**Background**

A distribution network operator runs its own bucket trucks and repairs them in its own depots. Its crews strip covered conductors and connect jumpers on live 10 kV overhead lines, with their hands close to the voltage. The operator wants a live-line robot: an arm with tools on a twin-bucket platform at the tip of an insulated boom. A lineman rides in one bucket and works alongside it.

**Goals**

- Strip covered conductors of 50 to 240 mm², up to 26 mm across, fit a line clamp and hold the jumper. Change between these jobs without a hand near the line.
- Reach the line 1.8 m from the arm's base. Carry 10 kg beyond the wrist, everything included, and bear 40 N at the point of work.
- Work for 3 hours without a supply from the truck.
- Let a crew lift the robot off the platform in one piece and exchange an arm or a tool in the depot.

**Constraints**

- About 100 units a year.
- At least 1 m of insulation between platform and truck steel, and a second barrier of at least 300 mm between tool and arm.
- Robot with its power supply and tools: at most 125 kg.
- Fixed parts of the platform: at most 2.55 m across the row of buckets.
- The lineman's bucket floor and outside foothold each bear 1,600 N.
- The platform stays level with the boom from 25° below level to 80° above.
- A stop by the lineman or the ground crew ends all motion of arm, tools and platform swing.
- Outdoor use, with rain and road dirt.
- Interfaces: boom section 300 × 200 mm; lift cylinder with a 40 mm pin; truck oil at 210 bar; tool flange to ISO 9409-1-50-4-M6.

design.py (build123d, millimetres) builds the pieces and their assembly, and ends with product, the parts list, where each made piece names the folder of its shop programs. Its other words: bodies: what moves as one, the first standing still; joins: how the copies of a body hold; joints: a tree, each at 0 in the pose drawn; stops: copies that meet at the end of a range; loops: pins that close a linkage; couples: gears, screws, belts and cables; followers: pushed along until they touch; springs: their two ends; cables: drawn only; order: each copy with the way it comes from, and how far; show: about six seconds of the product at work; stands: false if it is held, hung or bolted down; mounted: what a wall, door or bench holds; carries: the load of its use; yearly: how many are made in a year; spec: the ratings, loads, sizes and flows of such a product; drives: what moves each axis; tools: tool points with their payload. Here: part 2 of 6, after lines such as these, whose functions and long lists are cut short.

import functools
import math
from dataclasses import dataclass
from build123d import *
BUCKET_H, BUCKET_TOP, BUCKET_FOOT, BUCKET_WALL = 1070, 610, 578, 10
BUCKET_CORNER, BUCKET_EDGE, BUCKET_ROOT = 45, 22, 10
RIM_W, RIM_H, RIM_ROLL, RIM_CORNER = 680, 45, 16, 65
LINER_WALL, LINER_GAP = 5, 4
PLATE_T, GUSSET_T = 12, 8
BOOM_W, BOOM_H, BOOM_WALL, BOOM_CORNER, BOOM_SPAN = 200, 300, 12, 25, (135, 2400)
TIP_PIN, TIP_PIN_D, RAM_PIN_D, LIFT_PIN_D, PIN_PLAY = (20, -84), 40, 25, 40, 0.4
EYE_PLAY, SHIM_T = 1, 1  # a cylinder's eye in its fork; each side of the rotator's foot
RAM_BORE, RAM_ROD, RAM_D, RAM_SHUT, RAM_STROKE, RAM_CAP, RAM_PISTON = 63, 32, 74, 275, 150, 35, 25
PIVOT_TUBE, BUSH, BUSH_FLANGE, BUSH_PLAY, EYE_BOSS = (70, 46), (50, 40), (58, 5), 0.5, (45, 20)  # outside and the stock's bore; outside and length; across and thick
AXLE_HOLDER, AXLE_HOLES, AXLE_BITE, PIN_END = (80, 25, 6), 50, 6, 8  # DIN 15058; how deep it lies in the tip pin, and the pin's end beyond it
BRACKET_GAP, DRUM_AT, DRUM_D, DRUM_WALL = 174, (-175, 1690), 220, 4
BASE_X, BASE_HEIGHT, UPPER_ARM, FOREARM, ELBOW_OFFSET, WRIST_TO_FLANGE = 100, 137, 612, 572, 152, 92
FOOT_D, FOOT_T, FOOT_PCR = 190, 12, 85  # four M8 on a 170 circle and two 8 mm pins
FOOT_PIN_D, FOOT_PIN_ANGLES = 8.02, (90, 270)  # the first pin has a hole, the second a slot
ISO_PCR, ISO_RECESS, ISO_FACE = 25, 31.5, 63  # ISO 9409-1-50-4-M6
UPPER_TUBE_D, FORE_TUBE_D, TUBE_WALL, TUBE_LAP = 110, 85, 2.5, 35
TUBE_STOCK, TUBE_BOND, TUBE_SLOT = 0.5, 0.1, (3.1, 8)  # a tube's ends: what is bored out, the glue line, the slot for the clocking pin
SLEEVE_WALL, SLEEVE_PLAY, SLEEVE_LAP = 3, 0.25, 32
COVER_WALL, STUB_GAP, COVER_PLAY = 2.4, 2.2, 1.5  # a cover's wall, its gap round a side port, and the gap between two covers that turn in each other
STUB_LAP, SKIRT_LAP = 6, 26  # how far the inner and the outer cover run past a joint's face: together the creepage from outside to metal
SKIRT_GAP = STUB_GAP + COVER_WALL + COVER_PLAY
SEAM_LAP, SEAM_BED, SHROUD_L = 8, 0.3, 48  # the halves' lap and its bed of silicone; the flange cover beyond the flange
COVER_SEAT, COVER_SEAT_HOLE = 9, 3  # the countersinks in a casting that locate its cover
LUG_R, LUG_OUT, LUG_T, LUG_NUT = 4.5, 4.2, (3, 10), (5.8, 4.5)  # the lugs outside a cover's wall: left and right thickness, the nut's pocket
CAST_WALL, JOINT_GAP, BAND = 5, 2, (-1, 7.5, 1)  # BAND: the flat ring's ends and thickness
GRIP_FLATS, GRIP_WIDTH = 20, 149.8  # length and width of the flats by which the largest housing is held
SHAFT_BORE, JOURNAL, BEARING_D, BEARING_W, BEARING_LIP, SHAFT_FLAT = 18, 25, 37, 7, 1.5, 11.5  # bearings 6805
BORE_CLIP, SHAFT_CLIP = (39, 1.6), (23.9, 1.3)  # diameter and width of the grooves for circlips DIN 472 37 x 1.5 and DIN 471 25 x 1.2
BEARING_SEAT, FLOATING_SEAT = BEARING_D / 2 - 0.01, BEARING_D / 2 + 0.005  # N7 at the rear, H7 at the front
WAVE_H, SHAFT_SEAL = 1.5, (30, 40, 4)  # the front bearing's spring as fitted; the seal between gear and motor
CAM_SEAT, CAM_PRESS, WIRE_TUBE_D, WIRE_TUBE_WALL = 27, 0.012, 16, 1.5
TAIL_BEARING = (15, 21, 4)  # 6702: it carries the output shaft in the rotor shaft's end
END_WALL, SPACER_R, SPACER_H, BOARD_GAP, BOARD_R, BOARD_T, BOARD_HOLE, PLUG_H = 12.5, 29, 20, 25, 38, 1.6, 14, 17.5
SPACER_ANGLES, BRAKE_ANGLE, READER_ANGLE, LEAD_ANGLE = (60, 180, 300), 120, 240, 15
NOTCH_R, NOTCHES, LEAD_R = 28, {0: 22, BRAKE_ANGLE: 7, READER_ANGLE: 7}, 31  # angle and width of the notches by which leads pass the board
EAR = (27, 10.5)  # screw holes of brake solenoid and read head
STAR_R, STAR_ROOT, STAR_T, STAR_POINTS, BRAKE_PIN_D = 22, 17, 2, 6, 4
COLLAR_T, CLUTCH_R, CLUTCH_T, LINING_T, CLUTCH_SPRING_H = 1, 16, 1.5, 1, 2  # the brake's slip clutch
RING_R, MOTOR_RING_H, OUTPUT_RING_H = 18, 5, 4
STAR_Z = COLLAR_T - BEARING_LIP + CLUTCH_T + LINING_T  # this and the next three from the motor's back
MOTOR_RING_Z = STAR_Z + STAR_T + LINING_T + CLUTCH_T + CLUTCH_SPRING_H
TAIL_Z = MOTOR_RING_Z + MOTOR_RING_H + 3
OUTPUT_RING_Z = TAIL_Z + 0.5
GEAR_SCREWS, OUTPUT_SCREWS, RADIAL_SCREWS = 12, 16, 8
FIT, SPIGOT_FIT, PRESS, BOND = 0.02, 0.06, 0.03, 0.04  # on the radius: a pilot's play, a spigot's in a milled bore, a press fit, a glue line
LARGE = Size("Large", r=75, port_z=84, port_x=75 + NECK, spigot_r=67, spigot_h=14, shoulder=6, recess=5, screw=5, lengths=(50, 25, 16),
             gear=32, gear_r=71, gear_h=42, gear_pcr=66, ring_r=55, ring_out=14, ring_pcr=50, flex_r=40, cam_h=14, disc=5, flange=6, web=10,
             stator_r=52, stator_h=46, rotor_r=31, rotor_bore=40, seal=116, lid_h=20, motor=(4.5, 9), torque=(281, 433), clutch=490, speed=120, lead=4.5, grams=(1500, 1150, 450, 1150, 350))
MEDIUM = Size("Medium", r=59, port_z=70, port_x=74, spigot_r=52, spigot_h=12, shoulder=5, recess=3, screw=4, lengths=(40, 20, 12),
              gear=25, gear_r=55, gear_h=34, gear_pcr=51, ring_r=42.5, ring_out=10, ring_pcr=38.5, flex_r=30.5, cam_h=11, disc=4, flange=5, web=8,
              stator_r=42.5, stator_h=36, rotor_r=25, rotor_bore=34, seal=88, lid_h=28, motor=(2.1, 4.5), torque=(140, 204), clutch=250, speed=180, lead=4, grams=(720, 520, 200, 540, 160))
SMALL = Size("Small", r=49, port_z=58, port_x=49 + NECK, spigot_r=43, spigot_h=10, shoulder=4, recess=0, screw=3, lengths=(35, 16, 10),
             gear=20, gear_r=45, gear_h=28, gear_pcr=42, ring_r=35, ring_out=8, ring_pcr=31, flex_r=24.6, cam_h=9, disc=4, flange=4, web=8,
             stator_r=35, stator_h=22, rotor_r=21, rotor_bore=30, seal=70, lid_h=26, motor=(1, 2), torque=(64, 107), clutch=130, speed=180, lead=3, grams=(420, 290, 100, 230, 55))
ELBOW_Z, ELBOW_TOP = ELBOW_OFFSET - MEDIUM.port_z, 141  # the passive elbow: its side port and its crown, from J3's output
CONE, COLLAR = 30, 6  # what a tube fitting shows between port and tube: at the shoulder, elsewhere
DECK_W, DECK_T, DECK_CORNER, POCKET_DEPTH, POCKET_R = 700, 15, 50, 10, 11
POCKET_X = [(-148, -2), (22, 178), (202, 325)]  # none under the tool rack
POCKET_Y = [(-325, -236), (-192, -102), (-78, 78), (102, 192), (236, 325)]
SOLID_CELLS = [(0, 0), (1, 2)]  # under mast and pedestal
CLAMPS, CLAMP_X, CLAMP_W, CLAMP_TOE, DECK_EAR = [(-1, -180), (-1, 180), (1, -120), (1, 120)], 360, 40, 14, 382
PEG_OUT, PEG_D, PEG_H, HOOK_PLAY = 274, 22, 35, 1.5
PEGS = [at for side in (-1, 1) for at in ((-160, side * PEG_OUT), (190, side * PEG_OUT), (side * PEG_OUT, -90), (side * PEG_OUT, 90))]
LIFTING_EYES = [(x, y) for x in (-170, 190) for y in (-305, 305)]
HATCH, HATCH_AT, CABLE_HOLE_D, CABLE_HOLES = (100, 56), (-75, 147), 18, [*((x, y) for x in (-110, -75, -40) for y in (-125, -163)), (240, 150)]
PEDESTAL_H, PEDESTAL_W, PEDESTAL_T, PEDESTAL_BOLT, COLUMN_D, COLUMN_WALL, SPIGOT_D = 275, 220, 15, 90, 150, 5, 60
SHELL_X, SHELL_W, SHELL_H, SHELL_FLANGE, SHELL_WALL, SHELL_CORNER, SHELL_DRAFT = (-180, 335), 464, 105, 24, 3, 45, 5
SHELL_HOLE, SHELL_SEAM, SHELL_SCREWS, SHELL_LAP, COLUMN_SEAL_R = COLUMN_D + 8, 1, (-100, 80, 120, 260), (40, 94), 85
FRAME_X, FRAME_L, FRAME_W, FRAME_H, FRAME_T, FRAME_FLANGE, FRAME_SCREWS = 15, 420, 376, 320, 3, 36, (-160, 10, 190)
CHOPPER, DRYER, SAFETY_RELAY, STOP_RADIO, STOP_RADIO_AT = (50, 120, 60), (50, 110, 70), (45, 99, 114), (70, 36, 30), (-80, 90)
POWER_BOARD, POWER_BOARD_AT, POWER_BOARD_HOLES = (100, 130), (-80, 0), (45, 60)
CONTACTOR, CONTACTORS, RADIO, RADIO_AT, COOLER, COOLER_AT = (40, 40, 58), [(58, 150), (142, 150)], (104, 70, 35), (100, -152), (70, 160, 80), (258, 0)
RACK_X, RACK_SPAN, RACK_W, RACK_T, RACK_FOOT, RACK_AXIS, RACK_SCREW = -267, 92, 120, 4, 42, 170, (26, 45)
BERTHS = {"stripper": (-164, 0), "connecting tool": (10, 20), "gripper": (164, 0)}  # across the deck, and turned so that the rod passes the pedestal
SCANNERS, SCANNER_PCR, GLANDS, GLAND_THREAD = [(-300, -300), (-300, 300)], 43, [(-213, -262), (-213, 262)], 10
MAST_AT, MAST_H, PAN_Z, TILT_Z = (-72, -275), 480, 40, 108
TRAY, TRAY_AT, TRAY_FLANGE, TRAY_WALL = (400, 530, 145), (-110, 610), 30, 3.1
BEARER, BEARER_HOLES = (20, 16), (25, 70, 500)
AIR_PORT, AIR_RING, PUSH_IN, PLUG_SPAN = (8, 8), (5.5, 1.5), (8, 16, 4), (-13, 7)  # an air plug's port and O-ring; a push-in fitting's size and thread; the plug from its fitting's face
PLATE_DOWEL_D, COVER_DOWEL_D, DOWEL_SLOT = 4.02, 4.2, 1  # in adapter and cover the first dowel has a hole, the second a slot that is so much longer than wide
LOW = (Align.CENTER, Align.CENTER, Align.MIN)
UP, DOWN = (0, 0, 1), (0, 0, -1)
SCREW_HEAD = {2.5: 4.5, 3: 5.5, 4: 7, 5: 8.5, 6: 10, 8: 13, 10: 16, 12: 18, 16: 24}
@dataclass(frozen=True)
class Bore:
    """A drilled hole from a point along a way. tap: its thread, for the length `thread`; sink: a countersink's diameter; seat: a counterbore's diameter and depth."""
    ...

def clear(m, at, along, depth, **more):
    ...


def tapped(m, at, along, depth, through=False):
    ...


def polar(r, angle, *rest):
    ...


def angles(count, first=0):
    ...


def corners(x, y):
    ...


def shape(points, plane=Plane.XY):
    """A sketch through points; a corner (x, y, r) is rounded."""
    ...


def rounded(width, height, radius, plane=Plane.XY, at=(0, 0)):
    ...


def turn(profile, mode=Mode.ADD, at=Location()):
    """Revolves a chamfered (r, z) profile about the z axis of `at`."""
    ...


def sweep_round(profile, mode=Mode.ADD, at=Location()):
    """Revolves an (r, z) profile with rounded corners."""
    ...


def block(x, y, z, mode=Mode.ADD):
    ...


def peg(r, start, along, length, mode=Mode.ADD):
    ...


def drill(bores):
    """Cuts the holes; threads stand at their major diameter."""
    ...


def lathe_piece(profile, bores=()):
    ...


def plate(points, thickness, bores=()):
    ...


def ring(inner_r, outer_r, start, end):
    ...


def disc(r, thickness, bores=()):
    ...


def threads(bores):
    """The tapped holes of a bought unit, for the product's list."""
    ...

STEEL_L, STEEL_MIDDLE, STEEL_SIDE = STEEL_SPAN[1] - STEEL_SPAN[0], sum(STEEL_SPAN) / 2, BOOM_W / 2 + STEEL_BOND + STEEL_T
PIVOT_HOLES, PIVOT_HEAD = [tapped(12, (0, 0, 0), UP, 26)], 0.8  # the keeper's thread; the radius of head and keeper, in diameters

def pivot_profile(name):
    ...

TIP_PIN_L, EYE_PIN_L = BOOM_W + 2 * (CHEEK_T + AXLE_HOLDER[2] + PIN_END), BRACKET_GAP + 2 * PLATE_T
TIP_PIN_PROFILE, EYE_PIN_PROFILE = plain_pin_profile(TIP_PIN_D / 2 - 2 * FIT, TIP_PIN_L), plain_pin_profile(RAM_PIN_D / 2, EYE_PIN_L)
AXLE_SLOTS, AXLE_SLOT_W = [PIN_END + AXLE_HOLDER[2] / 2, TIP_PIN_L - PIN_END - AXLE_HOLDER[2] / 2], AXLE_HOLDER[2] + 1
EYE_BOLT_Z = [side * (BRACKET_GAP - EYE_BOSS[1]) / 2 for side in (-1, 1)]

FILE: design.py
EYE_PIN_HOLES = [clear(8, (0, RAM_PIN_D / 2, EYE_PIN_L / 2 + z), (0, -1, 0), RAM_PIN_D) for z in EYE_BOLT_Z]


def make_tip_pin():
    """Hard-chromed for its bushes. An axle holder on each cheek lies in a slot, so it neither turns nor wanders."""
    with BuildPart() as pin:
        turn(TIP_PIN_PROFILE)
        with Locations(*((0, TIP_PIN_D / 2, z) for z in AXLE_SLOTS)):
            Box(TIP_PIN_D, 2 * AXLE_BITE, AXLE_SLOT_W, mode=Mode.SUBTRACT)
    return pin.part


def make_lift_pin():
    return lathe_piece(pivot_profile("Lift pin"), PIVOT_HOLES)


def make_anchor_pin():
    return lathe_piece(pivot_profile("Anchor pin"), PIVOT_HOLES)


def make_eye_pin():
    return lathe_piece(EYE_PIN_PROFILE, EYE_PIN_HOLES)


def keeper(d):
    return disc(PIVOT_HEAD * d, GUSSET_T, [clear(12, (0, 0, GUSSET_T), DOWN, GUSSET_T)])


def make_pin_keeper():
    return keeper(LIFT_PIN_D)


def make_small_pin_keeper():
    return keeper(RAM_PIN_D)


def cross_eye(at, d, fork):
    """A bushed eye for a pin of this diameter."""
    with Locations((at, 0, 0)):
        Cylinder(d / 2 + 12, fork - EYE_PLAY)
        Cylinder(d / 2 + 0.05, fork, mode=Mode.SUBTRACT)


def make_levelling_barrel():
    """From its anchor eye along x."""
    gland, rod = RAM_CAP + RAM_PISTON + RAM_STROKE, RAM_ROD / 2 + 0.05
    with BuildPart() as barrel:
        turn([(0, 15), (RAM_D / 2, 15, 3), (RAM_D / 2, gland + RAM_CAP, 2), (rod, gland + RAM_CAP), (rod, gland), (RAM_BORE / 2, gland), (RAM_BORE / 2, RAM_CAP), (0, RAM_CAP)], at=Rot(0, 90, 0))
        cross_eye(0, RAM_PIN_D, BOOM_W - 2 * BOOM_WALL)
    return barrel.part


def make_levelling_rod():
    """From its eye along x to the piston."""
    end, piston = RAM_SHUT - RAM_CAP, RAM_BORE / 2 - 0.05
    with BuildPart() as rod:
        turn([(0, 15), (RAM_ROD / 2, 15), (RAM_ROD / 2, end - RAM_PISTON), (piston, end - RAM_PISTON), (piston, end), (0, end)], at=Rot(0, 90, 0))
        cross_eye(0, RAM_PIN_D, BRACKET_GAP - 2 * EYE_BOSS[1])
    return rod.part


def make_lift_cylinder():
    """The head of the boom's lift cylinder, as far as the boom is drawn."""
    with BuildPart() as ram:
        peg(20, (22, 0, 0), (1, 0, 0), 73)
        extrude(rounded(160, 160, 12, Plane.YZ.offset(75)), 90)
        peg(72, (165, 0, 0), (1, 0, 0), 288.5)
        cross_eye(0, LIFT_PIN_D, 2 * STEEL_SIDE)
    return ram.part


# ==== Joint modules

def port(s, z=None, x=None):
    """Where a module's side port mates: z points out of the port, x toward the lid."""
    return Plane((x or s.port_x, 0, z or s.port_z), x_dir=UP, z_dir=(1, 0, 0)).location


RADIAL_ANGLES, GEAR_ANGLES, OUTPUT_ANGLES = (angles(count, 180 / count) for count in (RADIAL_SCREWS, GEAR_SCREWS, OUTPUT_SCREWS))


def moved(bores, at):
    """The holes, carried to another place."""
    turned = Location((0, 0, 0), at.orientation)
    return [Bore(tuple((at * Pos(b.at)).position), tuple((turned * Pos(b.along)).position), *list(vars(b).values())[2:]) for b in bores]


def socket_holes(s):
    """Countersunk holes round a socket whose mouth lies at z = 0."""
    return [clear(s.screw, polar(s.r, a, -s.spigot_h / 2), polar(-1, a, 0), s.r - s.spigot_r, sink=2.24 * s.screw + 0.6) for a in RADIAL_ANGLES]


def spigot_holes(s, through=False):
    """Radial threads in a spigot, and the hole of the pin that clocks it."""
    depth = 2 * s.screw if through else s.lengths[2] - (s.r - s.spigot_r) + 1.5
    return [*(tapped(s.screw, polar(s.spigot_r, a, -s.spigot_h / 2), polar(-1, a, 0), depth, through) for a in RADIAL_ANGLES),
            Bore((s.spigot_r, 0, -3), (-1, 0, 0), 3, 2 * s.screw if through else 6, through, reamed=True)]


def socket_cut(s, at=Location()):
    """The bore of a socket, its lead-in, and the slot for the clocking pin."""
    turn([(0, 3), (s.spigot_r + 0.5, 3), (s.spigot_r + 0.5, 0), (s.spigot_r, -0.5), (s.spigot_r, -s.spigot_h - 0.5), (0, -s.spigot_h - 0.5)], Mode.SUBTRACT, at)
    with Locations(at * Pos(s.spigot_r - 3, 0, -5)):
        Box(s.r - s.spigot_r + 6, 3.1, 8, align=(Align.MIN, Align.CENTER, Align.MIN), mode=Mode.SUBTRACT)


def housing_skin(s, stock=0):
    """Barrel and side port, with machining stock on their three ends."""
    with BuildPart() as skin:
        peg(s.barrel_r, (0, 0, JOINT_GAP - stock), UP, s.end_z - JOINT_GAP + 2 * stock)
        peg(s.r, (0, 0, s.port_z), (1, 0, 0), s.port_x + stock)
        for end, out in ((JOINT_GAP, -1), (s.end_z, 1)) * (2 * s.barrel_r > GRIP_WIDTH):
            for y in (-GRIP_WIDTH / 2, GRIP_WIDTH / 2):
                flat = [(y, end + 10 * out), (y, end - GRIP_FLATS * out), (1.05 * y, end - (GRIP_FLATS + 4) * out), (1.05 * y, end + 10 * out)]
                extrude(shape(flat, Plane.YZ), 30, both=True, mode=Mode.SUBTRACT)
    return skin.part


def barrel_room(s, stock=0, out=1):
    """The inside of the barrel: gear bore, web and rear room."""
    back = s.web_z + s.web
    return [(0, JOINT_GAP - out), (s.bore_r - stock, JOINT_GAP - out), (s.bore_r - stock, s.web_z - stock), (s.can_r - stock, s.web_z - stock), (s.can_r - stock, back),
            (s.room_r, back + 1, 3), (s.room_r, s.end_z + out), (0, s.end_z + out)]


def port_room(s, out=1):
    """The cored pocket of the side port, and its cable window into the barrel."""
    pocket_r = s.spigot_r - 2
    window_r = (s.port_z + pocket_r - s.web_z - s.web - 8) / 2
    with BuildPart() as room:
        start = math.sqrt(s.barrel_r**2 - (pocket_r - 7) ** 2)
        peg(pocket_r, (start, 0, s.port_z), (1, 0, 0), s.port_x + out - start)
        peg(s.barrel_r, (0, 0, 0), UP, s.end_z, Mode.SUBTRACT)
        peg(window_r, (s.barrel_r / 2, 0, s.port_z + pocket_r - 3 - window_r), (1, 0, 0), s.port_x - s.barrel_r / 2)
    return room.part


def cover_points(s):
    return (s.web_z + s.web / 2, s.end_z - GRIP_FLATS - 8)


def cover_seats(r, heights):
    """Sunk to their depth from the machined ends, so that the rough skin has no say in where a cover sits."""
    return [Bore((0, side * r, z), (0, -side, 0), COVER_SEAT_HOLE, CAST_WALL + 1, wall <= CAST_WALL + 1, sink=COVER_SEAT) for side in (1, -1) for z, wall in heights]


def housing_holes(s):
    return [*(tapped(s.screw, polar(s.gear_pcr, a, s.web_z), UP, s.web + 3, True) for a in GEAR_ANGLES), *moved(socket_holes(s), port(s)),
            *cover_seats(s.barrel_r, list(zip(cover_points(s), (s.barrel_r - s.can_r, s.barrel_r - s.room_r))))]


def housing(s):
    with BuildPart() as casting:
        add(housing_skin(s))
        sweep_round(barrel_room(s), Mode.SUBTRACT)
        add(port_room(s), mode=Mode.SUBTRACT)
        turn([(s.r, 0), (s.r + 5, 0), (s.r + 5, BAND[1]), (s.r, BAND[1])], Mode.SUBTRACT)  # seat of the flat ring
        for r, z in ((s.bore_r, JOINT_GAP), (s.can_r, s.web_z)):  # lead-ins
            turn([(0, z - 0.1), (r + 0.6, z - 0.1), (r - 0.1, z + 0.6), (0, z + 0.6)], Mode.SUBTRACT)
        socket_cut(s, port(s))
        drill(housing_holes(s))
    return casting.part


def output_flange_profile(s):
    f, rim_r, tube_r, spigot_r = s.shoulder, s.r - 4, TAIL_BEARING[0] / 2 + FIT, s.spigot_r - SPIGOT_FIT
    floor, spring = s.recess - s.spigot_h, f - BEARING_W - WAVE_H
    front = [(tube_r, floor, 0.5), (s.ring_pcr - 10, floor), (s.ring_pcr - 10, -s.spigot_h, 0.5)] if s.recess else [(tube_r, floor, 0.5)]
    return [*front, (spigot_r, -s.spigot_h, 0.8), (spigot_r, 0), (rim_r, 0, 0.3), (rim_r, f + 2, 0.3), (s.ring_r + FIT, f + 2, 0.5), (s.ring_r + FIT, f),
            (FLOATING_SEAT, f, 0.5), (FLOATING_SEAT, spring), (tube_r, spring, 0.2)]


def output_screw_holes(s):
    return [clear(s.screw, polar(s.ring_pcr, a, -s.spigot_h), UP, s.spigot_h + s.shoulder, seat=(SCREW_HEAD[s.screw] + 1, s.screw + 1)) for a in OUTPUT_ANGLES]


def output_flange(s):
    return lathe_piece(output_flange_profile(s), output_screw_holes(s) + spigot_holes(s))


def gear_holes(s, z, depth):
    """The circle of screws that clamps gear, adapter disc and motor housing onto the web."""
    return [clear(s.screw, polar(s.gear_pcr, a, z), UP, depth) for a in GEAR_ANGLES]


def flexspline(s):
    """The fixed part of the gear: hat-shaped flexspline and the outer ring of the crossed-roller bearing."""
    front, back = s.shoulder + s.ring_out, s.gear_z
    return lathe_piece([(s.flex_r, s.shoulder + 1), (s.flex_r + 0.8, s.shoulder + 1), (s.flex_r + 0.8, back - 3), (s.ring_r + 0.1, back - 3), (s.ring_r + 0.1, front),
                        (s.gear_r, front, 0.5), (s.gear_r, back), (s.flex_r, back)], gear_holes(s, front, back - front))


def rigid_ring_holes(s):
    return [tapped(s.screw, polar(s.ring_pcr, a, s.shoulder), UP, 2 * s.screw + 3) for a in OUTPUT_ANGLES]


def rigid_ring(s):
    """The output of the gear: circular spline and the inner ring of the crossed-roller bearing."""
    return lathe_piece([(s.flex_r + 1, s.shoulder), (s.ring_r, s.shoulder, 0.4), (s.ring_r, s.gear_z - 3.1), (s.flex_r + 1, s.gear_z - 3.1)], rigid_ring_holes(s))


def wave_generator(s):
    """Oval cam and flexible bearing, drawn round"""
    low, high = s.shoulder + 1, s.shoulder + 1 + s.cam_h
    return lathe_piece([(CAM_SEAT / 2, low), (s.flex_r - 0.1, low, 0.4), (s.flex_r - 0.1, high, 0.4), (CAM_SEAT / 2, high, 0.4)])


SEAL_CORD, SEAL_GROOVE = 1.5, (2.2, 1.2)


def adapter_disc_profile(s):
    bore, lip, seat, floor = s.flex_r - 3, SHAFT_SEAL[0] / 2 + 2, SHAFT_SEAL[1] / 2, s.can_z + 2.5 - SHAFT_SEAL[2]
    return [(bore, s.gear_z - 2, 0.3), (s.flex_r - FIT, s.gear_z - 2, 0.4), (s.flex_r - FIT, s.gear_z), (s.gear_r, s.gear_z, 0.3), (s.gear_r, s.can_z, 0.3),
            (s.stator_r - FIT, s.can_z), (s.stator_r - FIT, s.can_z + 2.5, 0.4), (seat, s.can_z + 2.5, 0.4), (seat, floor), (lip, floor), (lip, floor - 2), (bore, floor - 2)]


def adapter_disc(s):
    middle = (s.seal + SEAL_CORD) / 2
    with BuildPart() as adapter:
        turn(adapter_disc_profile(s))
        add(ring(middle - SEAL_GROOVE[0] / 2, middle + SEAL_GROOVE[0] / 2, s.gear_z - 1, s.gear_z + SEAL_GROOVE[1]), mode=Mode.SUBTRACT)
        drill(gear_holes(s, s.gear_z, s.disc))
    return adapter.part


def o_ring(s):
    with BuildPart() as seal:
        Torus((s.seal + SEAL_CORD) / 2, SEAL_CORD / 2)
    return seal.part


def make_shaft_seal():
    """Keeps the gear's grease out of motor and brake."""
    shaft, seat, width = SHAFT_SEAL[0] / 2, SHAFT_SEAL[1] / 2 + 0.12, SHAFT_SEAL[2]
    return lathe_piece([(shaft - 0.25, 1), (shaft + 1, 0), (shaft + 1.8, 0.5), (shaft + 1.8, width - 1.2), (seat - 1.2, width - 1.2), (seat - 1.2, 0), (seat, 0, 0.3), (seat, width), (shaft + 0.8, width)])


def make_wave_spring():
    """Takes up the play of the rotor's bearings. Drawn as the room that it fills"""
    return ring(BEARING_D / 2 - 2.5, BEARING_D / 2 - 0.3, 0, WAVE_H)


def motor_housing_profile(s):
    stop, seat, lip = s.stator_z + s.stator_h - 4, BEARING_SEAT, s.back_z - BEARING_LIP
    return [(s.stator_r + BOND, s.can_z, 0.5), (s.gear_r, s.can_z, 0.3), (s.gear_r, s.web_z, 0.3), (s.can_r - SPIGOT_FIT, s.web_z), (s.can_r - SPIGOT_FIT, s.back_z, 0.6),
            (seat - 2, s.back_z, 0.3), (seat - 2, lip), (seat, lip), (seat, s.wall_z, 0.5), (s.stator_r - 1.5, s.wall_z), (s.stator_r - 1.5, stop), (s.stator_r + BOND, stop)]


def ear_points(angle):
    return [tuple(Vector(EAR[0], side * EAR[1]).rotate(Axis.Z, angle))[:2] for side in (-1, 1)]


def motor_back_holes(s):
    return [*(tapped(3, polar(SPACER_R, a, s.back_z), DOWN, 6) for a in SPACER_ANGLES),
            *(tapped(2.5, (*at, s.back_z), DOWN, 6.5) for a in (BRAKE_ANGLE, READER_ANGLE) for at in ear_points(a)),
            Bore(polar(s.winding_r, LEAD_ANGLE, s.back_z), DOWN, 5.5, END_WALL)]


def bore_groove(s):
    """Radius and ends of the groove whose circlip holds the rear bearing against its lip."""
    front = s.back_z - BEARING_LIP - BEARING_W
    return BORE_CLIP[0] / 2, front - BORE_CLIP[1], front


def motor_housing(s):
    with BuildPart() as can:
        turn(motor_housing_profile(s))
        add(ring(BEARING_SEAT - 1, *bore_groove(s)), mode=Mode.SUBTRACT)
        drill(gear_holes(s, s.can_z, s.flange) + motor_back_holes(s))
    return can.part


def circlip(inner_r, outer_r, thickness):
    """Its lugs are left off"""
    with BuildPart() as clip:
        add(ring(inner_r, outer_r, 0, thickness))
        block((0, outer_r), (-2, 2), (0, thickness), Mode.SUBTRACT)
    return clip.part


def make_bore_circlip():
    return circlip(BORE_CLIP[0] / 2 - 3.6, BORE_CLIP[0] / 2, BORE_CLIP[1] - 0.1)


def make_shaft_circlip():
    return circlip(SHAFT_CLIP[0] / 2, SHAFT_CLIP[0] / 2 + 3, SHAFT_CLIP[1] - 0.1)


def stator(s):
    """Laminations between their two end windings."""
    low, high, inner = s.stator_z, s.stator_z + s.stator_h, s.rotor_r + 0.5
    return lathe_piece([(inner, low + 4), (inner + 1.5, low + 4), (inner + 1.5, low, 1), (s.stator_r - 2, low, 1), (s.stator_r - 2, low + 4), (s.stator_r, low + 4), (s.stator_r, high - 4),
                        (s.stator_r - 2, high - 4), (s.stator_r - 2, high, 1), (inner + 1.5, high, 1), (inner + 1.5, high - 4), (inner, high - 4)])


def rotor(s):
    return ring(s.rotor_bore / 2, s.rotor_r, s.stator_z + 4, s.stator_z + s.stator_h - 4)


def rotor_shaft_profile(s):
    start, end, cam_end, magnets = s.shoulder - BEARING_W, s.back_z + TAIL_Z, s.shoulder + 1 + s.cam_h, (s.stator_z + 4, s.stator_z + s.stator_h - 4)
    journal, cam, seat, rear, tail = JOURNAL / 2 + 0.005, CAM_SEAT / 2 + CAM_PRESS, s.rotor_bore / 2 - BOND, s.back_z - BEARING_LIP, JOURNAL / 2 - FIT
    socket, floor = TAIL_BEARING[1] / 2 - 0.005, end - TAIL_BEARING[2]
    return [(SHAFT_BORE / 2, start), (journal, start, 0.5), (journal, s.shoulder), (cam, s.shoulder, 0.4), (cam, cam_end), (SHAFT_SEAL[0] / 2, cam_end, 0.4), (SHAFT_SEAL[0] / 2, magnets[0] - 3),
            (s.rotor_bore / 2 + 2, magnets[0] - 3), (s.rotor_bore / 2 + 2, magnets[0]), (seat, magnets[0]), (seat, magnets[1], 0.5), (CAM_SEAT / 2, magnets[1]), (CAM_SEAT / 2, rear - BEARING_W),
            (journal, rear - BEARING_W), (journal, rear), (tail, rear + 0.5), (tail, end, 0.4), (socket, end, 0.3), (socket, floor), (SHAFT_BORE / 2, floor)]


def shaft_groove(s):
    """Radius and ends of the groove whose circlip holds bearing, clutch and encoder ring against the shaft's shoulder."""
    top = s.back_z + MOTOR_RING_Z + MOTOR_RING_H + SHAFT_CLIP[1] - 0.1
    return SHAFT_CLIP[0] / 2, top - SHAFT_CLIP[1], top


def flat_start(s):
    return s.back_z - BEARING_LIP + COLLAR_T / 2


def rotor_shaft(s):
    r, *ends = shaft_groove(s)
    with BuildPart() as shaft:
        turn(rotor_shaft_profile(s))
        add(ring(r, JOURNAL, *ends), mode=Mode.SUBTRACT)
        block((SHAFT_FLAT, 20), (-20, 20), (flat_start(s), s.back_z + TAIL_Z), Mode.SUBTRACT)  # drives the clutch plates and the encoder ring
    return shaft.part


def output_shaft_profile(s):
    start, shoulder, rear, end = s.recess - s.spigot_h, s.shoulder - BEARING_W - WAVE_H, s.back_z + TAIL_Z - TAIL_BEARING[2] - 1, s.back_z + OUTPUT_RING_Z + OUTPUT_RING_H + 0.5
    r, journal = WIRE_TUBE_D / 2, TAIL_BEARING[0] / 2 - 0.008
    return [(r - WIRE_TUBE_WALL, start), (journal, start, 0.3), (journal, shoulder), (r, shoulder), (r, rear), (journal, rear), (journal, end, 0.3), (r - WIRE_TUBE_WALL, end)]


def output_shaft(s):
    """Takes the cables through the motor, and the output angle back to its encoder. It is bonded to its shoulder in the flange, and runs in a bearing under the encoder's ring."""
    return lathe_piece(output_shaft_profile(s))


def flatted_ring(r, thickness, play):
    """A disc that the rotor shaft drives by its flat."""
    with BuildPart() as piece:
        Cylinder(r, thickness, align=LOW)
        with BuildSketch():
            Circle(JOURNAL / 2 + play)
            split(bisect_by=Plane.YZ.offset(SHAFT_FLAT + play), keep=Keep.BOTTOM)
        extrude(amount=thickness, mode=Mode.SUBTRACT)
    return piece.part


def make_bearing_collar():
    """Leads the clutch spring's force into the rear bearing's inner ring."""
    return ring(JOURNAL / 2 + 0.05, CAM_SEAT / 2 + 0.25, 0, COLLAR_T)


def make_clutch_plate():
    return flatted_ring(CLUTCH_R, CLUTCH_T, 0.08)


def make_friction_washer():
    return ring(JOURNAL / 2 + 0.1, CLUTCH_R, 0, LINING_T)


def make_brake_star():
    """Only friction drives it: when the pin catches it at speed it slips between its washers, at a torque that holds the loaded arm and that the gear bears."""
    outline = [polar(r, a + by) for a in angles(STAR_POINTS) for r, by in ((STAR_ROOT, -12), (STAR_R, -14), (STAR_R, 14), (STAR_ROOT, 12))]
    return plate(outline, STAR_T, [Bore((0, 0, STAR_T), DOWN, JOURNAL + 0.2, STAR_T)])


def make_clutch_spring():
    """Drawn as the room that it fills"""
    return ring(JOURNAL / 2 + 0.3, CLUTCH_R, 0, CLUTCH_SPRING_H)


def make_motor_encoder_ring():
    return flatted_ring(RING_R, MOTOR_RING_H, 0)


def make_output_encoder_ring():
    return ring(TAIL_BEARING[0] / 2 + FIT, RING_R, 0, OUTPUT_RING_H)


BRAKE_Z, READER_H = STAR_Z + STAR_T / 2, OUTPUT_RING_Z + OUTPUT_RING_H
EAR_HOLES = [clear(2.5, (*at, 2.5), DOWN, 2.5) for at in ear_points(0)]


def eared_foot():
    extrude(rounded(9, 28, 2, at=(EAR[0] + 0.5, 0)), 2.5)
    drill(EAR_HOLES)


def make_brake_solenoid():
    with BuildPart() as solenoid:
        eared_foot()
        block((23, 38), (-7, 7), (0, 13))
        peg(BRAKE_PIN_D / 2 + 0.05, (23, 0, BRAKE_Z), (1, 0, 0), 13, Mode.SUBTRACT)
    return solenoid.part


def make_brake_pin():
    """Without current its spring sends it between the star's points, clear of clutch and encoder ring. Drawn fixed, pulled back"""
    with BuildPart() as pin:
        peg(BRAKE_PIN_D / 2, (STAR_R + 0.6, 0, BRAKE_Z), (1, 0, 0), 13.4)
    return pin.part


def make_encoder_head():
    with BuildPart() as head:
        eared_foot()
        block((23, 32), (-7, 7), (0, READER_H))
        block((RING_R + 0.6, 23), (-5, 5), (MOTOR_RING_Z, READER_H))
    return head.part


def spacer_threads(height):
    return [{"male": True, "d": 3, "pitch": 0.5, "from": [0, 0, 0], "to": [0, 0, -5]}, *threads([tapped(3, (0, 0, height), DOWN, 8)])]


def spacer(height):
    with BuildPart() as piece:
        with BuildSketch():
            RegularPolygon(2.75, 6, major_radius=False)
        extrude(amount=height)
        peg(1.5, (0, 0, 0), DOWN, 5)
        drill([tapped(3, (0, 0, height), DOWN, 8)])
    return piece.part


def make_driver_board():
    with BuildPart() as board:
        with BuildSketch():
            Circle(BOARD_R)
            Circle(BOARD_HOLE / 2, mode=Mode.SUBTRACT)
            for angle, width in NOTCHES.items():
                with Locations(polar(NOTCH_R + 10, angle)):
                    RectangleRounded(20, width, 2, rotation=angle, mode=Mode.SUBTRACT)
            with Locations(*(polar(SPACER_R, a) for a in SPACER_ANGLES)):
                Circle(1.6, mode=Mode.SUBTRACT)
        extrude(amount=BOARD_T)
    return board.part


def lid_holes(s):
    foot = s.board_z + BOARD_T + SPACER_H
    return [clear(3, polar(SPACER_R, a, s.top_z), DOWN, s.top_z - foot, seat=(6.5, s.top_z - foot - 2.5)) for a in SPACER_ANGLES]


def lid(s):
    lip_r = s.room_r - 1.2  # the bore stays as cast
    with BuildPart() as cap:
        sweep_round([(0, s.top_z), (s.barrel_r, s.top_z, 11), (s.barrel_r, s.end_z), (lip_r, s.end_z), (lip_r, s.end_z - 1.5), (lip_r - 0.5, s.end_z - 2), (lip_r - 1.5, s.end_z - 2),
                     (lip_r - 1.5, s.end_z + 2), (s.barrel_r - 2.2, s.end_z + 2), (s.barrel_r - 2.2, s.top_z - 2.2, 8.8), (0, s.top_z - 2.2)])
        for hole in lid_holes(s):
            peg(5, (*hole.at[:2], s.top_z - 1), DOWN, hole.depth - 1)
        drill(lid_holes(s))
    return cap.part


def wear_ring(s):
    return ring(s.r - 3.7, s.r - 0.3, 0, 1.5)


def flat_ring(s):
    """Bought 3 % under size and stretched over the joint's gap. Drawn as fitted"""
    return ring(s.r - 0.2 * BAND[2], s.r + 0.8 * BAND[2], *BAND[:2])


# ==== Links

ELBOW_PORT = Plane((MEDIUM.port_x, 0, -ELBOW_Z), x_dir=UP, z_dir=(1, 0, 0)).location
ELBOW_COVER_POINTS = (-30, -110)
ELBOW_HOLES = [*socket_holes(MEDIUM), *moved(socket_holes(SMALL), ELBOW_PORT), *cover_seats(MEDIUM.r, [(z, CAST_WALL) for z in ELBOW_COVER_POINTS])]


def crowned(r, start, end, edge, crown=0):
    """The profile of a barrel with a rounded, slightly pointed end."""
    return [(0, start), (r, start), (r, end - math.copysign(crown, end), edge), (0, end)]


def elbow_skin(stock=0):
    with BuildPart() as skin:
        sweep_round(crowned(MEDIUM.r, stock, -ELBOW_TOP - 4, 9, 4))
        peg(SMALL.r, (0, 0, -ELBOW_Z), (1, 0, 0), MEDIUM.port_x + stock)
    return skin.part


def elbow_room(out=1):
    inner, mouth = MEDIUM.r - CAST_WALL, MEDIUM.spigot_r - 2
    with BuildPart() as room:
        sweep_round([(0, out), (mouth, out), (mouth, -13), (inner, -19), (inner, CAST_WALL - ELBOW_TOP, 5), (0, CAST_WALL - ELBOW_TOP - 4)])
        peg(SMALL.spigot_r - 2, (0, 0, -ELBOW_Z), (1, 0, 0), MEDIUM.port_x + out)
    return room.part


def make_elbow():
    with BuildPart() as casting:
        add(elbow_skin())
        add(elbow_room(), mode=Mode.SUBTRACT)
        socket_cut(MEDIUM)
        socket_cut(SMALL, ELBOW_PORT)
        drill(ELBOW_HOLES)
    return casting.part


def socket_wall(s):
    """The inside of a turned socket, from its mouth down."""
    return [(s.spigot_r, 0, 0.5), (s.spigot_r, -s.spigot_h - 0.5)]


FOOT_H = BASE_HEIGHT - LARGE.port_z
FOOT_PROFILE = [*socket_wall(LARGE), (LARGE.spigot_r - 2, -LARGE.spigot_h - 0.5), (LARGE.spigot_r - 2, -FOOT_H, 0.5), (FOOT_D / 2, -FOOT_H, 0.5), (FOOT_D / 2, FOOT_T - FOOT_H, 1),
                (LARGE.r, FOOT_T - FOOT_H, 2), (LARGE.r, 0)]
FOOT_BOLTS = [clear(8, polar(FOOT_PCR, a, FOOT_T - FOOT_H), DOWN, FOOT_T) for a in angles(4, 45)]
FOOT_PINS = [Bore(polar(FOOT_PCR, FOOT_PIN_ANGLES[0], FOOT_T - FOOT_H), DOWN, FOOT_PIN_D, FOOT_T, reamed=True)]


def foot_slot():
    """It points to the first pin, so any arm goes on any pedestal."""
    with BuildSketch(Plane.XY.offset(-FOOT_H)) as slot, PolarLocations(FOOT_PCR, 1, FOOT_PIN_ANGLES[1]):
        SlotOverall(FOOT_PIN_D + DOWEL_SLOT, FOOT_PIN_D)
    return slot.sketch


def make_arm_foot():
    with BuildPart() as foot:
        turn(FOOT_PROFILE)
        socket_cut(LARGE)
        extrude(foot_slot(), FOOT_T, mode=Mode.SUBTRACT)
        drill(FOOT_BOLTS + FOOT_PINS + socket_holes(LARGE))
    return foot.part


def iso_threads(z, along):
    """ISO 9409-1-50-4-M6: four threads and a pin hole."""
    return [*(tapped(6, polar(ISO_PCR, a, z), along, 10) for a in angles(4, 45)), Bore((ISO_PCR, 0, z), along, 6, 7, False, reamed=True)]


FLANGE_H = WRIST_TO_FLANGE - SMALL.port_z
TOOL_FLANGE_PROFILE = [*socket_wall(SMALL), (0, -SMALL.spigot_h - 0.5), (0, 6 - FLANGE_H), (ISO_RECESS / 2, 6 - FLANGE_H), (ISO_RECESS / 2, -FLANGE_H, 0.5),
                       (ISO_FACE / 2, -FLANGE_H, 0.5), (ISO_FACE / 2, 7 - FLANGE_H), (SMALL.r, -14), (SMALL.r, 0)]


def air_port(z):
    """In the floor of an ISO recess; an air plug seals in it."""
    return Bore((0, 0, z), UP, *AIR_PORT, False, sink=AIR_PORT[0] + 1.5, reamed=True)


FLANGE_AIRWAY = [air_port(6 - FLANGE_H), tapped(5, (0, 0, -SMALL.spigot_h - 0.5), DOWN, 6)]


def make_tool_flange():
    """The arm's air hose ends at its back, so that the rod comes off by four screws."""
    with BuildPart() as flange:
        turn(TOOL_FLANGE_PROFILE)
        socket_cut(SMALL)
        drill(iso_threads(-FLANGE_H, UP) + FLANGE_AIRWAY + socket_holes(SMALL))
    return flange.part


def sleeve_r(tube_d):
    return tube_d / 2 + SLEEVE_PLAY + SLEEVE_WALL


def seat_r(d, wall):
    """The bored end of a tube."""
    return d / 2 - wall + TUBE_STOCK


def bored_tube(d, wall, length, lap, slots=()):
    """Both ends are bored for a fitting's stub; slots: the side on which each end takes the stub's clocking pin."""
    seat, bore, deep = seat_r(d, wall), d / 2 - wall, lap + 1
    with BuildPart() as tube:
        turn([(seat, 0), (d / 2, 0), (d / 2, length), (seat, length), (seat, length - deep), (bore, length - deep), (bore, deep), (seat, deep)])
        for side, z in zip(slots, (0, length)):
            with BuildSketch(Plane.YZ), Locations((0, z)):
                SlotOverall(2 * TUBE_SLOT[1], TUBE_SLOT[0], rotation=90)
            extrude(amount=side * d, mode=Mode.SUBTRACT)
    return tube.part


def fitting_profile(s, tube_d, show):
    """Joins a side port to a link tube: spigot, collar, and a stub that is bonded into the tube."""
    stub, bore, spigot = seat_r(tube_d, TUBE_WALL) - TUBE_BOND, s.spigot_r - 2 * s.screw, s.spigot_r - SPIGOT_FIT
    collar = [(s.r, 0), (s.r, 3), (sleeve_r(tube_d), show)] if show > COLLAR else [(s.r, 0), (s.r, show)]
    return [(bore, -s.spigot_h, 0.5), (spigot, -s.spigot_h, 0.8), (spigot, 0), *collar, (stub, show), (stub, show + TUBE_LAP, 1), (stub - 2.5, show + TUBE_LAP, 0.5), (stub - 2.5, show + 2), (bore, 1)]


def fitting_holes(s, tube_d, show):
    """The pins in spigot and stub stand in line, so that a link's two joints come out parallel."""
    return [*spigot_holes(s, True), Bore((seat_r(tube_d, TUBE_WALL), 0, show + 5), (-1, 0, 0), 3, 4, reamed=True)]


def fitting(s, tube_d, show):
    return lathe_piece(fitting_profile(s, tube_d, show), fitting_holes(s, tube_d, show))


UPPER_TUBE_L = UPPER_ARM - LARGE.port_x - CONE - MEDIUM.port_x - COLLAR
FORE_TUBE_L = FOREARM - MEDIUM.port_x - SMALL.port_x - 2 * COLLAR
UPPER_SLOTS, FORE_SLOTS = (1, 1), (1, -1)


def make_upper_arm_tube():
    return bored_tube(UPPER_TUBE_D, TUBE_WALL, UPPER_TUBE_L, TUBE_LAP, UPPER_SLOTS)


def make_forearm_tube():
    return bored_tube(FORE_TUBE_D, TUBE_WALL, FORE_TUBE_L, TUBE_LAP, FORE_SLOTS)


def make_upper_arm_sleeve():
    return ring(sleeve_r(UPPER_TUBE_D) - SLEEVE_WALL, sleeve_r(UPPER_TUBE_D), 0, UPPER_TUBE_L - 0.5)


def make_forearm_sleeve():
    return ring(sleeve_r(FORE_TUBE_D) - SLEEVE_WALL, sleeve_r(FORE_TUBE_D), 0, FORE_TUBE_L - 0.5)


# No hole goes through a wall: cones inside sit in the casting's countersinks, and nylon screws in lugs outside draw the lapped halves onto their bed of silicone.
# At each joint one cover turns inside the next, over the rubber ring

def open_end(grow):
    """What hollows a cover runs out past its end."""
    return 1 if grow < COVER_WALL else 0

def stub_profile(r, face, grow, tube_d, show):
    """The cover over a side port, from the barrel's axis: it runs on over the next joint's flat ring, or over a link's sleeve."""
    r += STUB_GAP + grow
    if not tube_d:
        return [(0, -face), (r, -face), (r, STUB_LAP + open_end(grow)), (0, STUB_LAP + open_end(grow))]
    over, end = sleeve_r(tube_d) + 0.3 + grow, show + SLEEVE_LAP + open_end(grow)
    taper = [(r, 6, 20), (over, show + 6, 20)] if show > COLLAR else [(r, show), (over, show + 16)]
    return [(0, -face), (r, -face), *taper, (over, end), (0, end)]


def cover_lugs(r, start, end, crown):
    """Place (x, z) and inward direction of the lugs: two on the back of a barrel of radius r, one on its crown toward the side port."""
    return [((-r - LUG_OUT, start), 0), ((-r - LUG_OUT, end), 0), ((r - 5, crown), math.copysign(120, -crown))]


def lug_holes(lugs):
    return [clear(3, (x, SEAM_LAP / 2 + LUG_T[0], z), (0, -1, 0), sum(LUG_T)) for (x, z), _ in lugs]


def half_cover(barrel, stub, at, r, heights, lugs, side):
    """barrel and stub give the profiles for a growth of the wall; the cones stand at `heights` on the radius r. The left half's lip lies inside the right's."""
    def form(grow):
        with BuildPart() as solid:
            sweep_round(barrel(grow))
            sweep_round(stub(grow), at=at)
        return solid.part

    with BuildPart() as rebate:
        Box(600, SEAM_LAP, 600)
        add(form((COVER_WALL - side * SEAM_BED) / 2), mode=Mode.SUBTRACT if side > 0 else Mode.INTERSECT)
    seam, boss, tip = Plane.XZ.offset(-SEAM_LAP / 2), barrel(0)[1][0] - r + 1, COVER_SEAT_HOLE / 2 + 0.5
    with BuildPart() as half:
        add(form(COVER_WALL))
        with BuildSketch(seam):
            for centre, inward in lugs:
                with Locations(Vector(centre) + Vector(polar(LUG_R, inward))):
                    SlotCenterToCenter(2 * LUG_R, 2 * LUG_R, rotation=inward)
        extrude(amount=-side * LUG_T[side < 0])
        add(form(0), mode=Mode.SUBTRACT)
        split(bisect_by=Plane((0, -side * SEAM_LAP / 2, 0), z_dir=(0, side, 0)))
        add(rebate.part, mode=Mode.SUBTRACT)
        for z in heights:
            turn([(0, tip - COVER_SEAT / 2), (tip, tip - COVER_SEAT / 2), (COVER_SEAT / 2, 0), (COVER_SEAT / 2, boss), (0, boss)], at=Plane((0, side * r, z), z_dir=(0, side, 0)).location)
        drill(lug_holes(lugs))
        if side < 0:
            with BuildSketch(seam.offset(LUG_T[1])), Locations(*(centre for centre, _ in lugs)):
                RegularPolygon(LUG_NUT[0] / 2, 6, major_radius=False, rotation=30)
            extrude(amount=-LUG_NUT[1], mode=Mode.SUBTRACT)
    return half.part


def joint_lugs(s):
    return cover_lugs(s.r + SKIRT_GAP + COVER_WALL, 10, s.end_z, s.top_z + 6)


def joint_cover(s, side, tube_d=0, show=COLLAR):
    def barrel(grow):
        return crowned(s.r + SKIRT_GAP + grow, -SKIRT_LAP - open_end(grow), s.top_z + 4 + grow, 12 + grow, 3)

    return half_cover(barrel, lambda grow: stub_profile(s.r, s.port_x, grow, tube_d, show), port(s), s.barrel_r, cover_points(s), joint_lugs(s), side)


ELBOW_LUGS = cover_lugs(MEDIUM.r + STUB_GAP + COVER_WALL, -SKIRT_LAP - 14, 20 - ELBOW_TOP, -ELBOW_TOP - 7.5)


def elbow_cover(side):
    def barrel(grow):
        return crowned(MEDIUM.r + STUB_GAP + grow, STUB_LAP + open_end(grow), -ELBOW_TOP - 5.5 - grow, 10 + grow, 4)

    return half_cover(barrel, lambda grow: stub_profile(SMALL.r, MEDIUM.port_x, grow, FORE_TUBE_D, COLLAR), ELBOW_PORT, MEDIUM.r, ELBOW_COVER_POINTS, ELBOW_LUGS, side)


def make_flange_cover():
    """Shrouds the tool flange, the rod's first fitting and its screws."""
    r, neck, mouth = SMALL.r + STUB_GAP, ISO_FACE / 2 + 0.1, ISO_FACE / 2 + 1
    inside = [(r, STUB_LAP), (r, -SKIRT_LAP), (neck, -SKIRT_LAP - 2), (neck, -FLANGE_H), (mouth, -FLANGE_H - 2), (mouth, -FLANGE_H - SHROUD_L)]
    outside = [(mouth + COVER_WALL, -FLANGE_H - SHROUD_L), (mouth + COVER_WALL, -SKIRT_LAP - 2 - COVER_WALL), (r + COVER_WALL, -SKIRT_LAP - COVER_WALL, 1), (r + COVER_WALL, STUB_LAP)]
    return lathe_piece(inside + outside)


# ==== The arm's pieces, size by size

def make_large_housing():
    return housing(LARGE)


def make_large_output_flange():
    return output_flange(LARGE)


def make_large_adapter_disc():
    return adapter_disc(LARGE)


def make_large_motor_housing():
    return motor_housing(LARGE)


def make_large_rotor_shaft():
    return rotor_shaft(LARGE)


def make_large_output_shaft():
    return output_shaft(LARGE)


def make_large_lid():
    return lid(LARGE)


def make_large_wear_ring():
    return wear_ring(LARGE)


def make_medium_housing():
    return housing(MEDIUM)


def make_medium_output_flange():
    return output_flange(MEDIUM)


def make_medium_adapter_disc():
    return adapter_disc(MEDIUM)


def make_medium_motor_housing():
    return motor_housing(MEDIUM)


def make_medium_rotor_shaft():
    return rotor_shaft(MEDIUM)


def make_medium_output_shaft():
    return output_shaft(MEDIUM)


def make_medium_lid():
    return lid(MEDIUM)


def make_medium_wear_ring():
    return wear_ring(MEDIUM)


def make_small_housing():
    return housing(SMALL)


def make_small_output_flange():
    return output_flange(SMALL)


def make_small_adapter_disc():
    return adapter_disc(SMALL)


def make_small_motor_housing():
    return motor_housing(SMALL)


def make_small_rotor_shaft():
    return rotor_shaft(SMALL)


def make_small_output_shaft():
    return output_shaft(SMALL)


def make_small_lid():
    return lid(SMALL)


def make_small_wear_ring():
    return wear_ring(SMALL)


def make_shoulder_fitting():
    return fitting(LARGE, UPPER_TUBE_D, CONE)


def make_elbow_fitting():
    return fitting(MEDIUM, UPPER_TUBE_D, COLLAR)


def make_forearm_fitting():
    return fitting(SMALL, FORE_TUBE_D, COLLAR)


def make_base_cover_left():
    return joint_cover(LARGE, 1)


def make_base_cover_right():
    return joint_cover(LARGE, -1)


def make_shoulder_cover_left():
    return joint_cover(LARGE, 1, UPPER_TUBE_D, CONE)


def make_shoulder_cover_right():
    return joint_cover(LARGE, -1, UPPER_TUBE_D, CONE)


def make_upper_elbow_cover_left():
    return joint_cover(MEDIUM, 1, UPPER_TUBE_D)


def make_upper_elbow_cover_right():
    return joint_cover(MEDIUM, -1, UPPER_TUBE_D)


def make_lower_elbow_cover_left():
    return elbow_cover(1)


def make_lower_elbow_cover_right():
    return elbow_cover(-1)


def make_forearm_cover_left():
    return joint_cover(SMALL, 1, FORE_TUBE_D)


def make_forearm_cover_right():
    return joint_cover(SMALL, -1, FORE_TUBE_D)


def make_wrist_cover_left():
    return joint_cover(SMALL, 1)


def make_wrist_cover_right():
    return joint_cover(SMALL, -1)


# ==== Deck

def flat_holes(m, points, thickness):
    return [clear(m, (*at, thickness), DOWN, thickness) for at in points]


def shifted(points, by):
    return [(x + by[0], y + by[1]) for x, y in points]


def ears_along(x, y):
    return [(x, y), (-x, -y)]


POCKETS = [(x, y) for i, x in enumerate(POCKET_X) for k, y in enumerate(POCKET_Y) if (i, k) not in SOLID_CELLS]
BEARER_X = [TRAY_AT[0] + side * (TRAY[0] / 2 - BEARER[0] / 2 - 1) for side in (-1, 1)]
TRAY_Y = TRAY_AT[1] - TRAY[1] / 2
PEDESTAL_POINTS = corners(PEDESTAL_BOLT, PEDESTAL_BOLT)
SHELL_POINTS = [(x, side * (SHELL_W / 2 - 10)) for x in SHELL_SCREWS for side in (-1, 1)]
FRAME_POINTS = [(x, side * (FRAME_W / 2 + 20)) for x in FRAME_SCREWS for side in (-1, 1)]
RACK_PLACES = {name: [Pos(RACK_X, y) * Rot(0, 0, angle + half_turn) * Pos(-RACK_SPAN / 2, 0) for half_turn in (0, 180)] for name, (y, angle) in BERTHS.items()}
RACK_POINTS = [tuple((at * Pos(RACK_SCREW[0], side * RACK_SCREW[1])).position)[:2] for pair in RACK_PLACES.values() for at in pair for side in (-1, 1)]
SCANNER_POINTS = [polar(SCANNER_PCR, a) for a in angles(3, 90)]
ISO_POINTS = [polar(ISO_PCR, a) for a in angles(4, 45)]
CONTACTOR_POINTS, RADIO_POINTS, COOLER_POINTS = ears_along(CONTACTOR[0] / 2 + 6, 0), ears_along(RADIO[0] / 2 + 6, 0), ears_along(0, COOLER[1] / 2 + 10)
STOP_RADIO_POINTS = ears_along(STOP_RADIO[0] / 2 + 6, 0)
BOARD_POINTS = corners(*POWER_BOARD_HOLES)
CLAMP_HOLES = [clear(10, (side * CLAMP_X, y, 0), DOWN, DECK_T) for side, y in CLAMPS]
TRAY_SCREWS = [clear(6, (x, TRAY_Y + y, 0), DOWN, DECK_T) for x in BEARER_X for y in BEARER_HOLES[:2]]
DECK_THREADS = [(10, shifted(PEDESTAL_POINTS, (BASE_X, 0))), (8, LIFTING_EYES), (6, FRAME_POINTS + RACK_POINTS + PEGS + shifted(ISO_POINTS, MAST_AT)), (3, shifted(BOARD_POINTS, POWER_BOARD_AT)),
                (4, [*SHELL_POINTS, *(p for at in SCANNERS for p in shifted(SCANNER_POINTS, at)), *(p for at in CONTACTORS for p in shifted(CONTACTOR_POINTS, at)),
                     *shifted(RADIO_POINTS, RADIO_AT), *shifted(STOP_RADIO_POINTS, STOP_RADIO_AT), *shifted(COOLER_POINTS, COOLER_AT)])]
DECK_HOLES = [*(tapped(m, (*at, 0), DOWN, DECK_T, True) for m, points in DECK_THREADS for at in points), *CLAMP_HOLES, *TRAY_SCREWS,
              *(Bore((*at, 0), DOWN, CABLE_HOLE_D, DECK_T) for at in CABLE_HOLES), *(Bore((*at, 0), DOWN, 10.5, DECK_T, True, 12, DECK_T, 1.5) for at in GLANDS)]
DECK_BORES = [((BASE_X, 0), SPIGOT_D), (MAST_AT, ISO_RECESS)]


def deck_outline():
    half = DECK_W / 2
    with BuildSketch() as outline:
        RectangleRounded(DECK_W, DECK_W, DECK_CORNER)
        with Locations(*((side * half, y) for side, y in CLAMPS)):
            RectangleRounded(2 * (DECK_EAR - half), CLAMP_W + 8, 12)
        with Locations(*((x + 8 * side, half + 30) for x, side in zip(BEARER_X, (1, -1)))):
            RectangleRounded(40, 100, 12)
        inside = [v for v in outline.vertices() if len([e for e in outline.edges() if e.distance_to(v) < 1e-4 and abs(e.tangent_at(0.5).X) < 0.01]) == 1
                  and (abs(abs(v.X) - half) < 0.01 and abs(v.Y) < half - DECK_CORNER - 1 or half - 8 < v.Y < half + 0.01 and abs(v.X) < half - 20)]
        fillet(inside, POCKET_R)
    return outline.sketch


def make_deck():
    """Its top lies at z = 0; the pockets are underneath, out of the rain."""
    with BuildPart() as deck:
        extrude(deck_outline(), -DECK_T)
        for x, y in POCKETS:
            extrude(rounded(x[1] - x[0], y[1] - y[0], POCKET_R, Plane.XY.offset(-DECK_T), (sum(x) / 2, sum(y) / 2)), POCKET_DEPTH, mode=Mode.SUBTRACT)
        extrude(rounded(*HATCH, POCKET_R, at=HATCH_AT), -DECK_T, mode=Mode.SUBTRACT)
        drill(DECK_HOLES + [Bore((*at, 0), DOWN, d, DECK_T) for at, d in DECK_BORES])
    return deck.part


PEG_PROFILE = [(3.5, 0), (PEG_D / 2, 0, 0.5), (PEG_D / 2, PEG_H, 3), (3.5, PEG_H)]


def make_deck_peg():
    """Two of these stand at each wall of the liner and keep the deck from turning or sliding on the rim."""
    return lathe_piece(PEG_PROFILE)


def make_lifting_eye():
    with BuildPart() as eye:
        turn([(0, -13), (4, -13, 0.8), (4, 0), (10, 0), (10, 4), (8, 7), (0, 7)])
        with Locations((0, 0, 18.5)):
            Torus(14, 4, rotation=(90, 0, 0))
    return eye.part


DECK_SKIN = DECK_T - POCKET_DEPTH


def make_grommet():
    r = CABLE_HOLE_D / 2
    return lathe_piece([(r - 2.5, 2, 1), (r + 2.5, 2, 1), (r + 2.5, 0), (r + 0.2, 0), (r + 0.2, -DECK_SKIN), (r + 1, -DECK_SKIN), (r - 0.5, -DECK_SKIN - 2), (r - 2.5, -DECK_SKIN - 2, 1)])


def make_hatch_edging():
    def outline(grow, z):
        return rounded(HATCH[0] + 2 * grow, HATCH[1] + 2 * grow, POCKET_R + grow, Plane.XY.offset(z))

    with BuildPart() as edging:
        extrude(outline(0.2, -DECK_SKIN), DECK_SKIN)
        for z in (0, -DECK_SKIN - 1.5):
            extrude(outline(2, z), 1.5)
        extrude(outline(-2, -DECK_T), 2 * DECK_T, mode=Mode.SUBTRACT)
    return edging.part


HOOK_DROP = DECK_T + LINER_WALL + RIM_H
HOOK_HOLES = [tapped(10, (0, -DECK_T - 1, CLAMP_W / 2), (0, -1, 0), 20)]


def make_rim_hook():
    """Its heel stands against the deck; the knob draws its toe up under the bucket's rim."""
    back, inner, toe = DECK_EAR - 2 - CLAMP_X, RIM_W / 2 + HOOK_PLAY - CLAMP_X, BUCKET_TOP / 2 + BUCKET_ROOT + 1 - CLAMP_X
    return plate([(back, -DECK_T), (back - 6, -DECK_T), (back - 10, -DECK_T - 1, 20), (inner, -DECK_T - 1, 2), (inner, -HOOK_DROP, 7), (toe, -HOOK_DROP, 1),
                  (toe, -HOOK_DROP - CLAMP_TOE, 5), (back, -HOOK_DROP - CLAMP_TOE, 18)], CLAMP_W, HOOK_HOLES)


def make_star_knob():
    with BuildPart() as knob:
        with BuildSketch(Plane.XY.offset(14)):
            Circle(21)
            with PolarLocations(25, 7):
                Circle(7, mode=Mode.SUBTRACT)
        extrude(amount=14)
        peg(10, (0, 0, 0), UP, 14)
        peg(5, (0, 0, 0), DOWN, 30)
    return knob.part


# ---- Pedestal, welded and then drilled

PEDESTAL_BOLTS = flat_holes(10, PEDESTAL_POINTS, PEDESTAL_T)
PEDESTAL_TOP_HOLES = [*(tapped(8, polar(FOOT_PCR, a, PEDESTAL_T), DOWN, PEDESTAL_T, True) for a in angles(4, 45)),
                      *(Bore(polar(FOOT_PCR, a, PEDESTAL_T), DOWN, 8, PEDESTAL_T, reamed=True) for a in FOOT_PIN_ANGLES)]
COLUMN_H = PEDESTAL_H - 2 * PEDESTAL_T


def make_pedestal_foot():
    return plate([(x, y, 20) for x, y in corners(PEDESTAL_W / 2, PEDESTAL_W / 2)], PEDESTAL_T, [*PEDESTAL_BOLTS, Bore((0, 0, PEDESTAL_T), DOWN, SPIGOT_D, PEDESTAL_T)])


def make_pedestal_column():
    return ring(COLUMN_D / 2 - COLUMN_WALL, COLUMN_D / 2, 0, COLUMN_H)


def make_pedestal_top():
    return disc(FOOT_D / 2, PEDESTAL_T, [*PEDESTAL_TOP_HOLES, Bore((0, 0, PEDESTAL_T), DOWN, 110, PEDESTAL_T)])
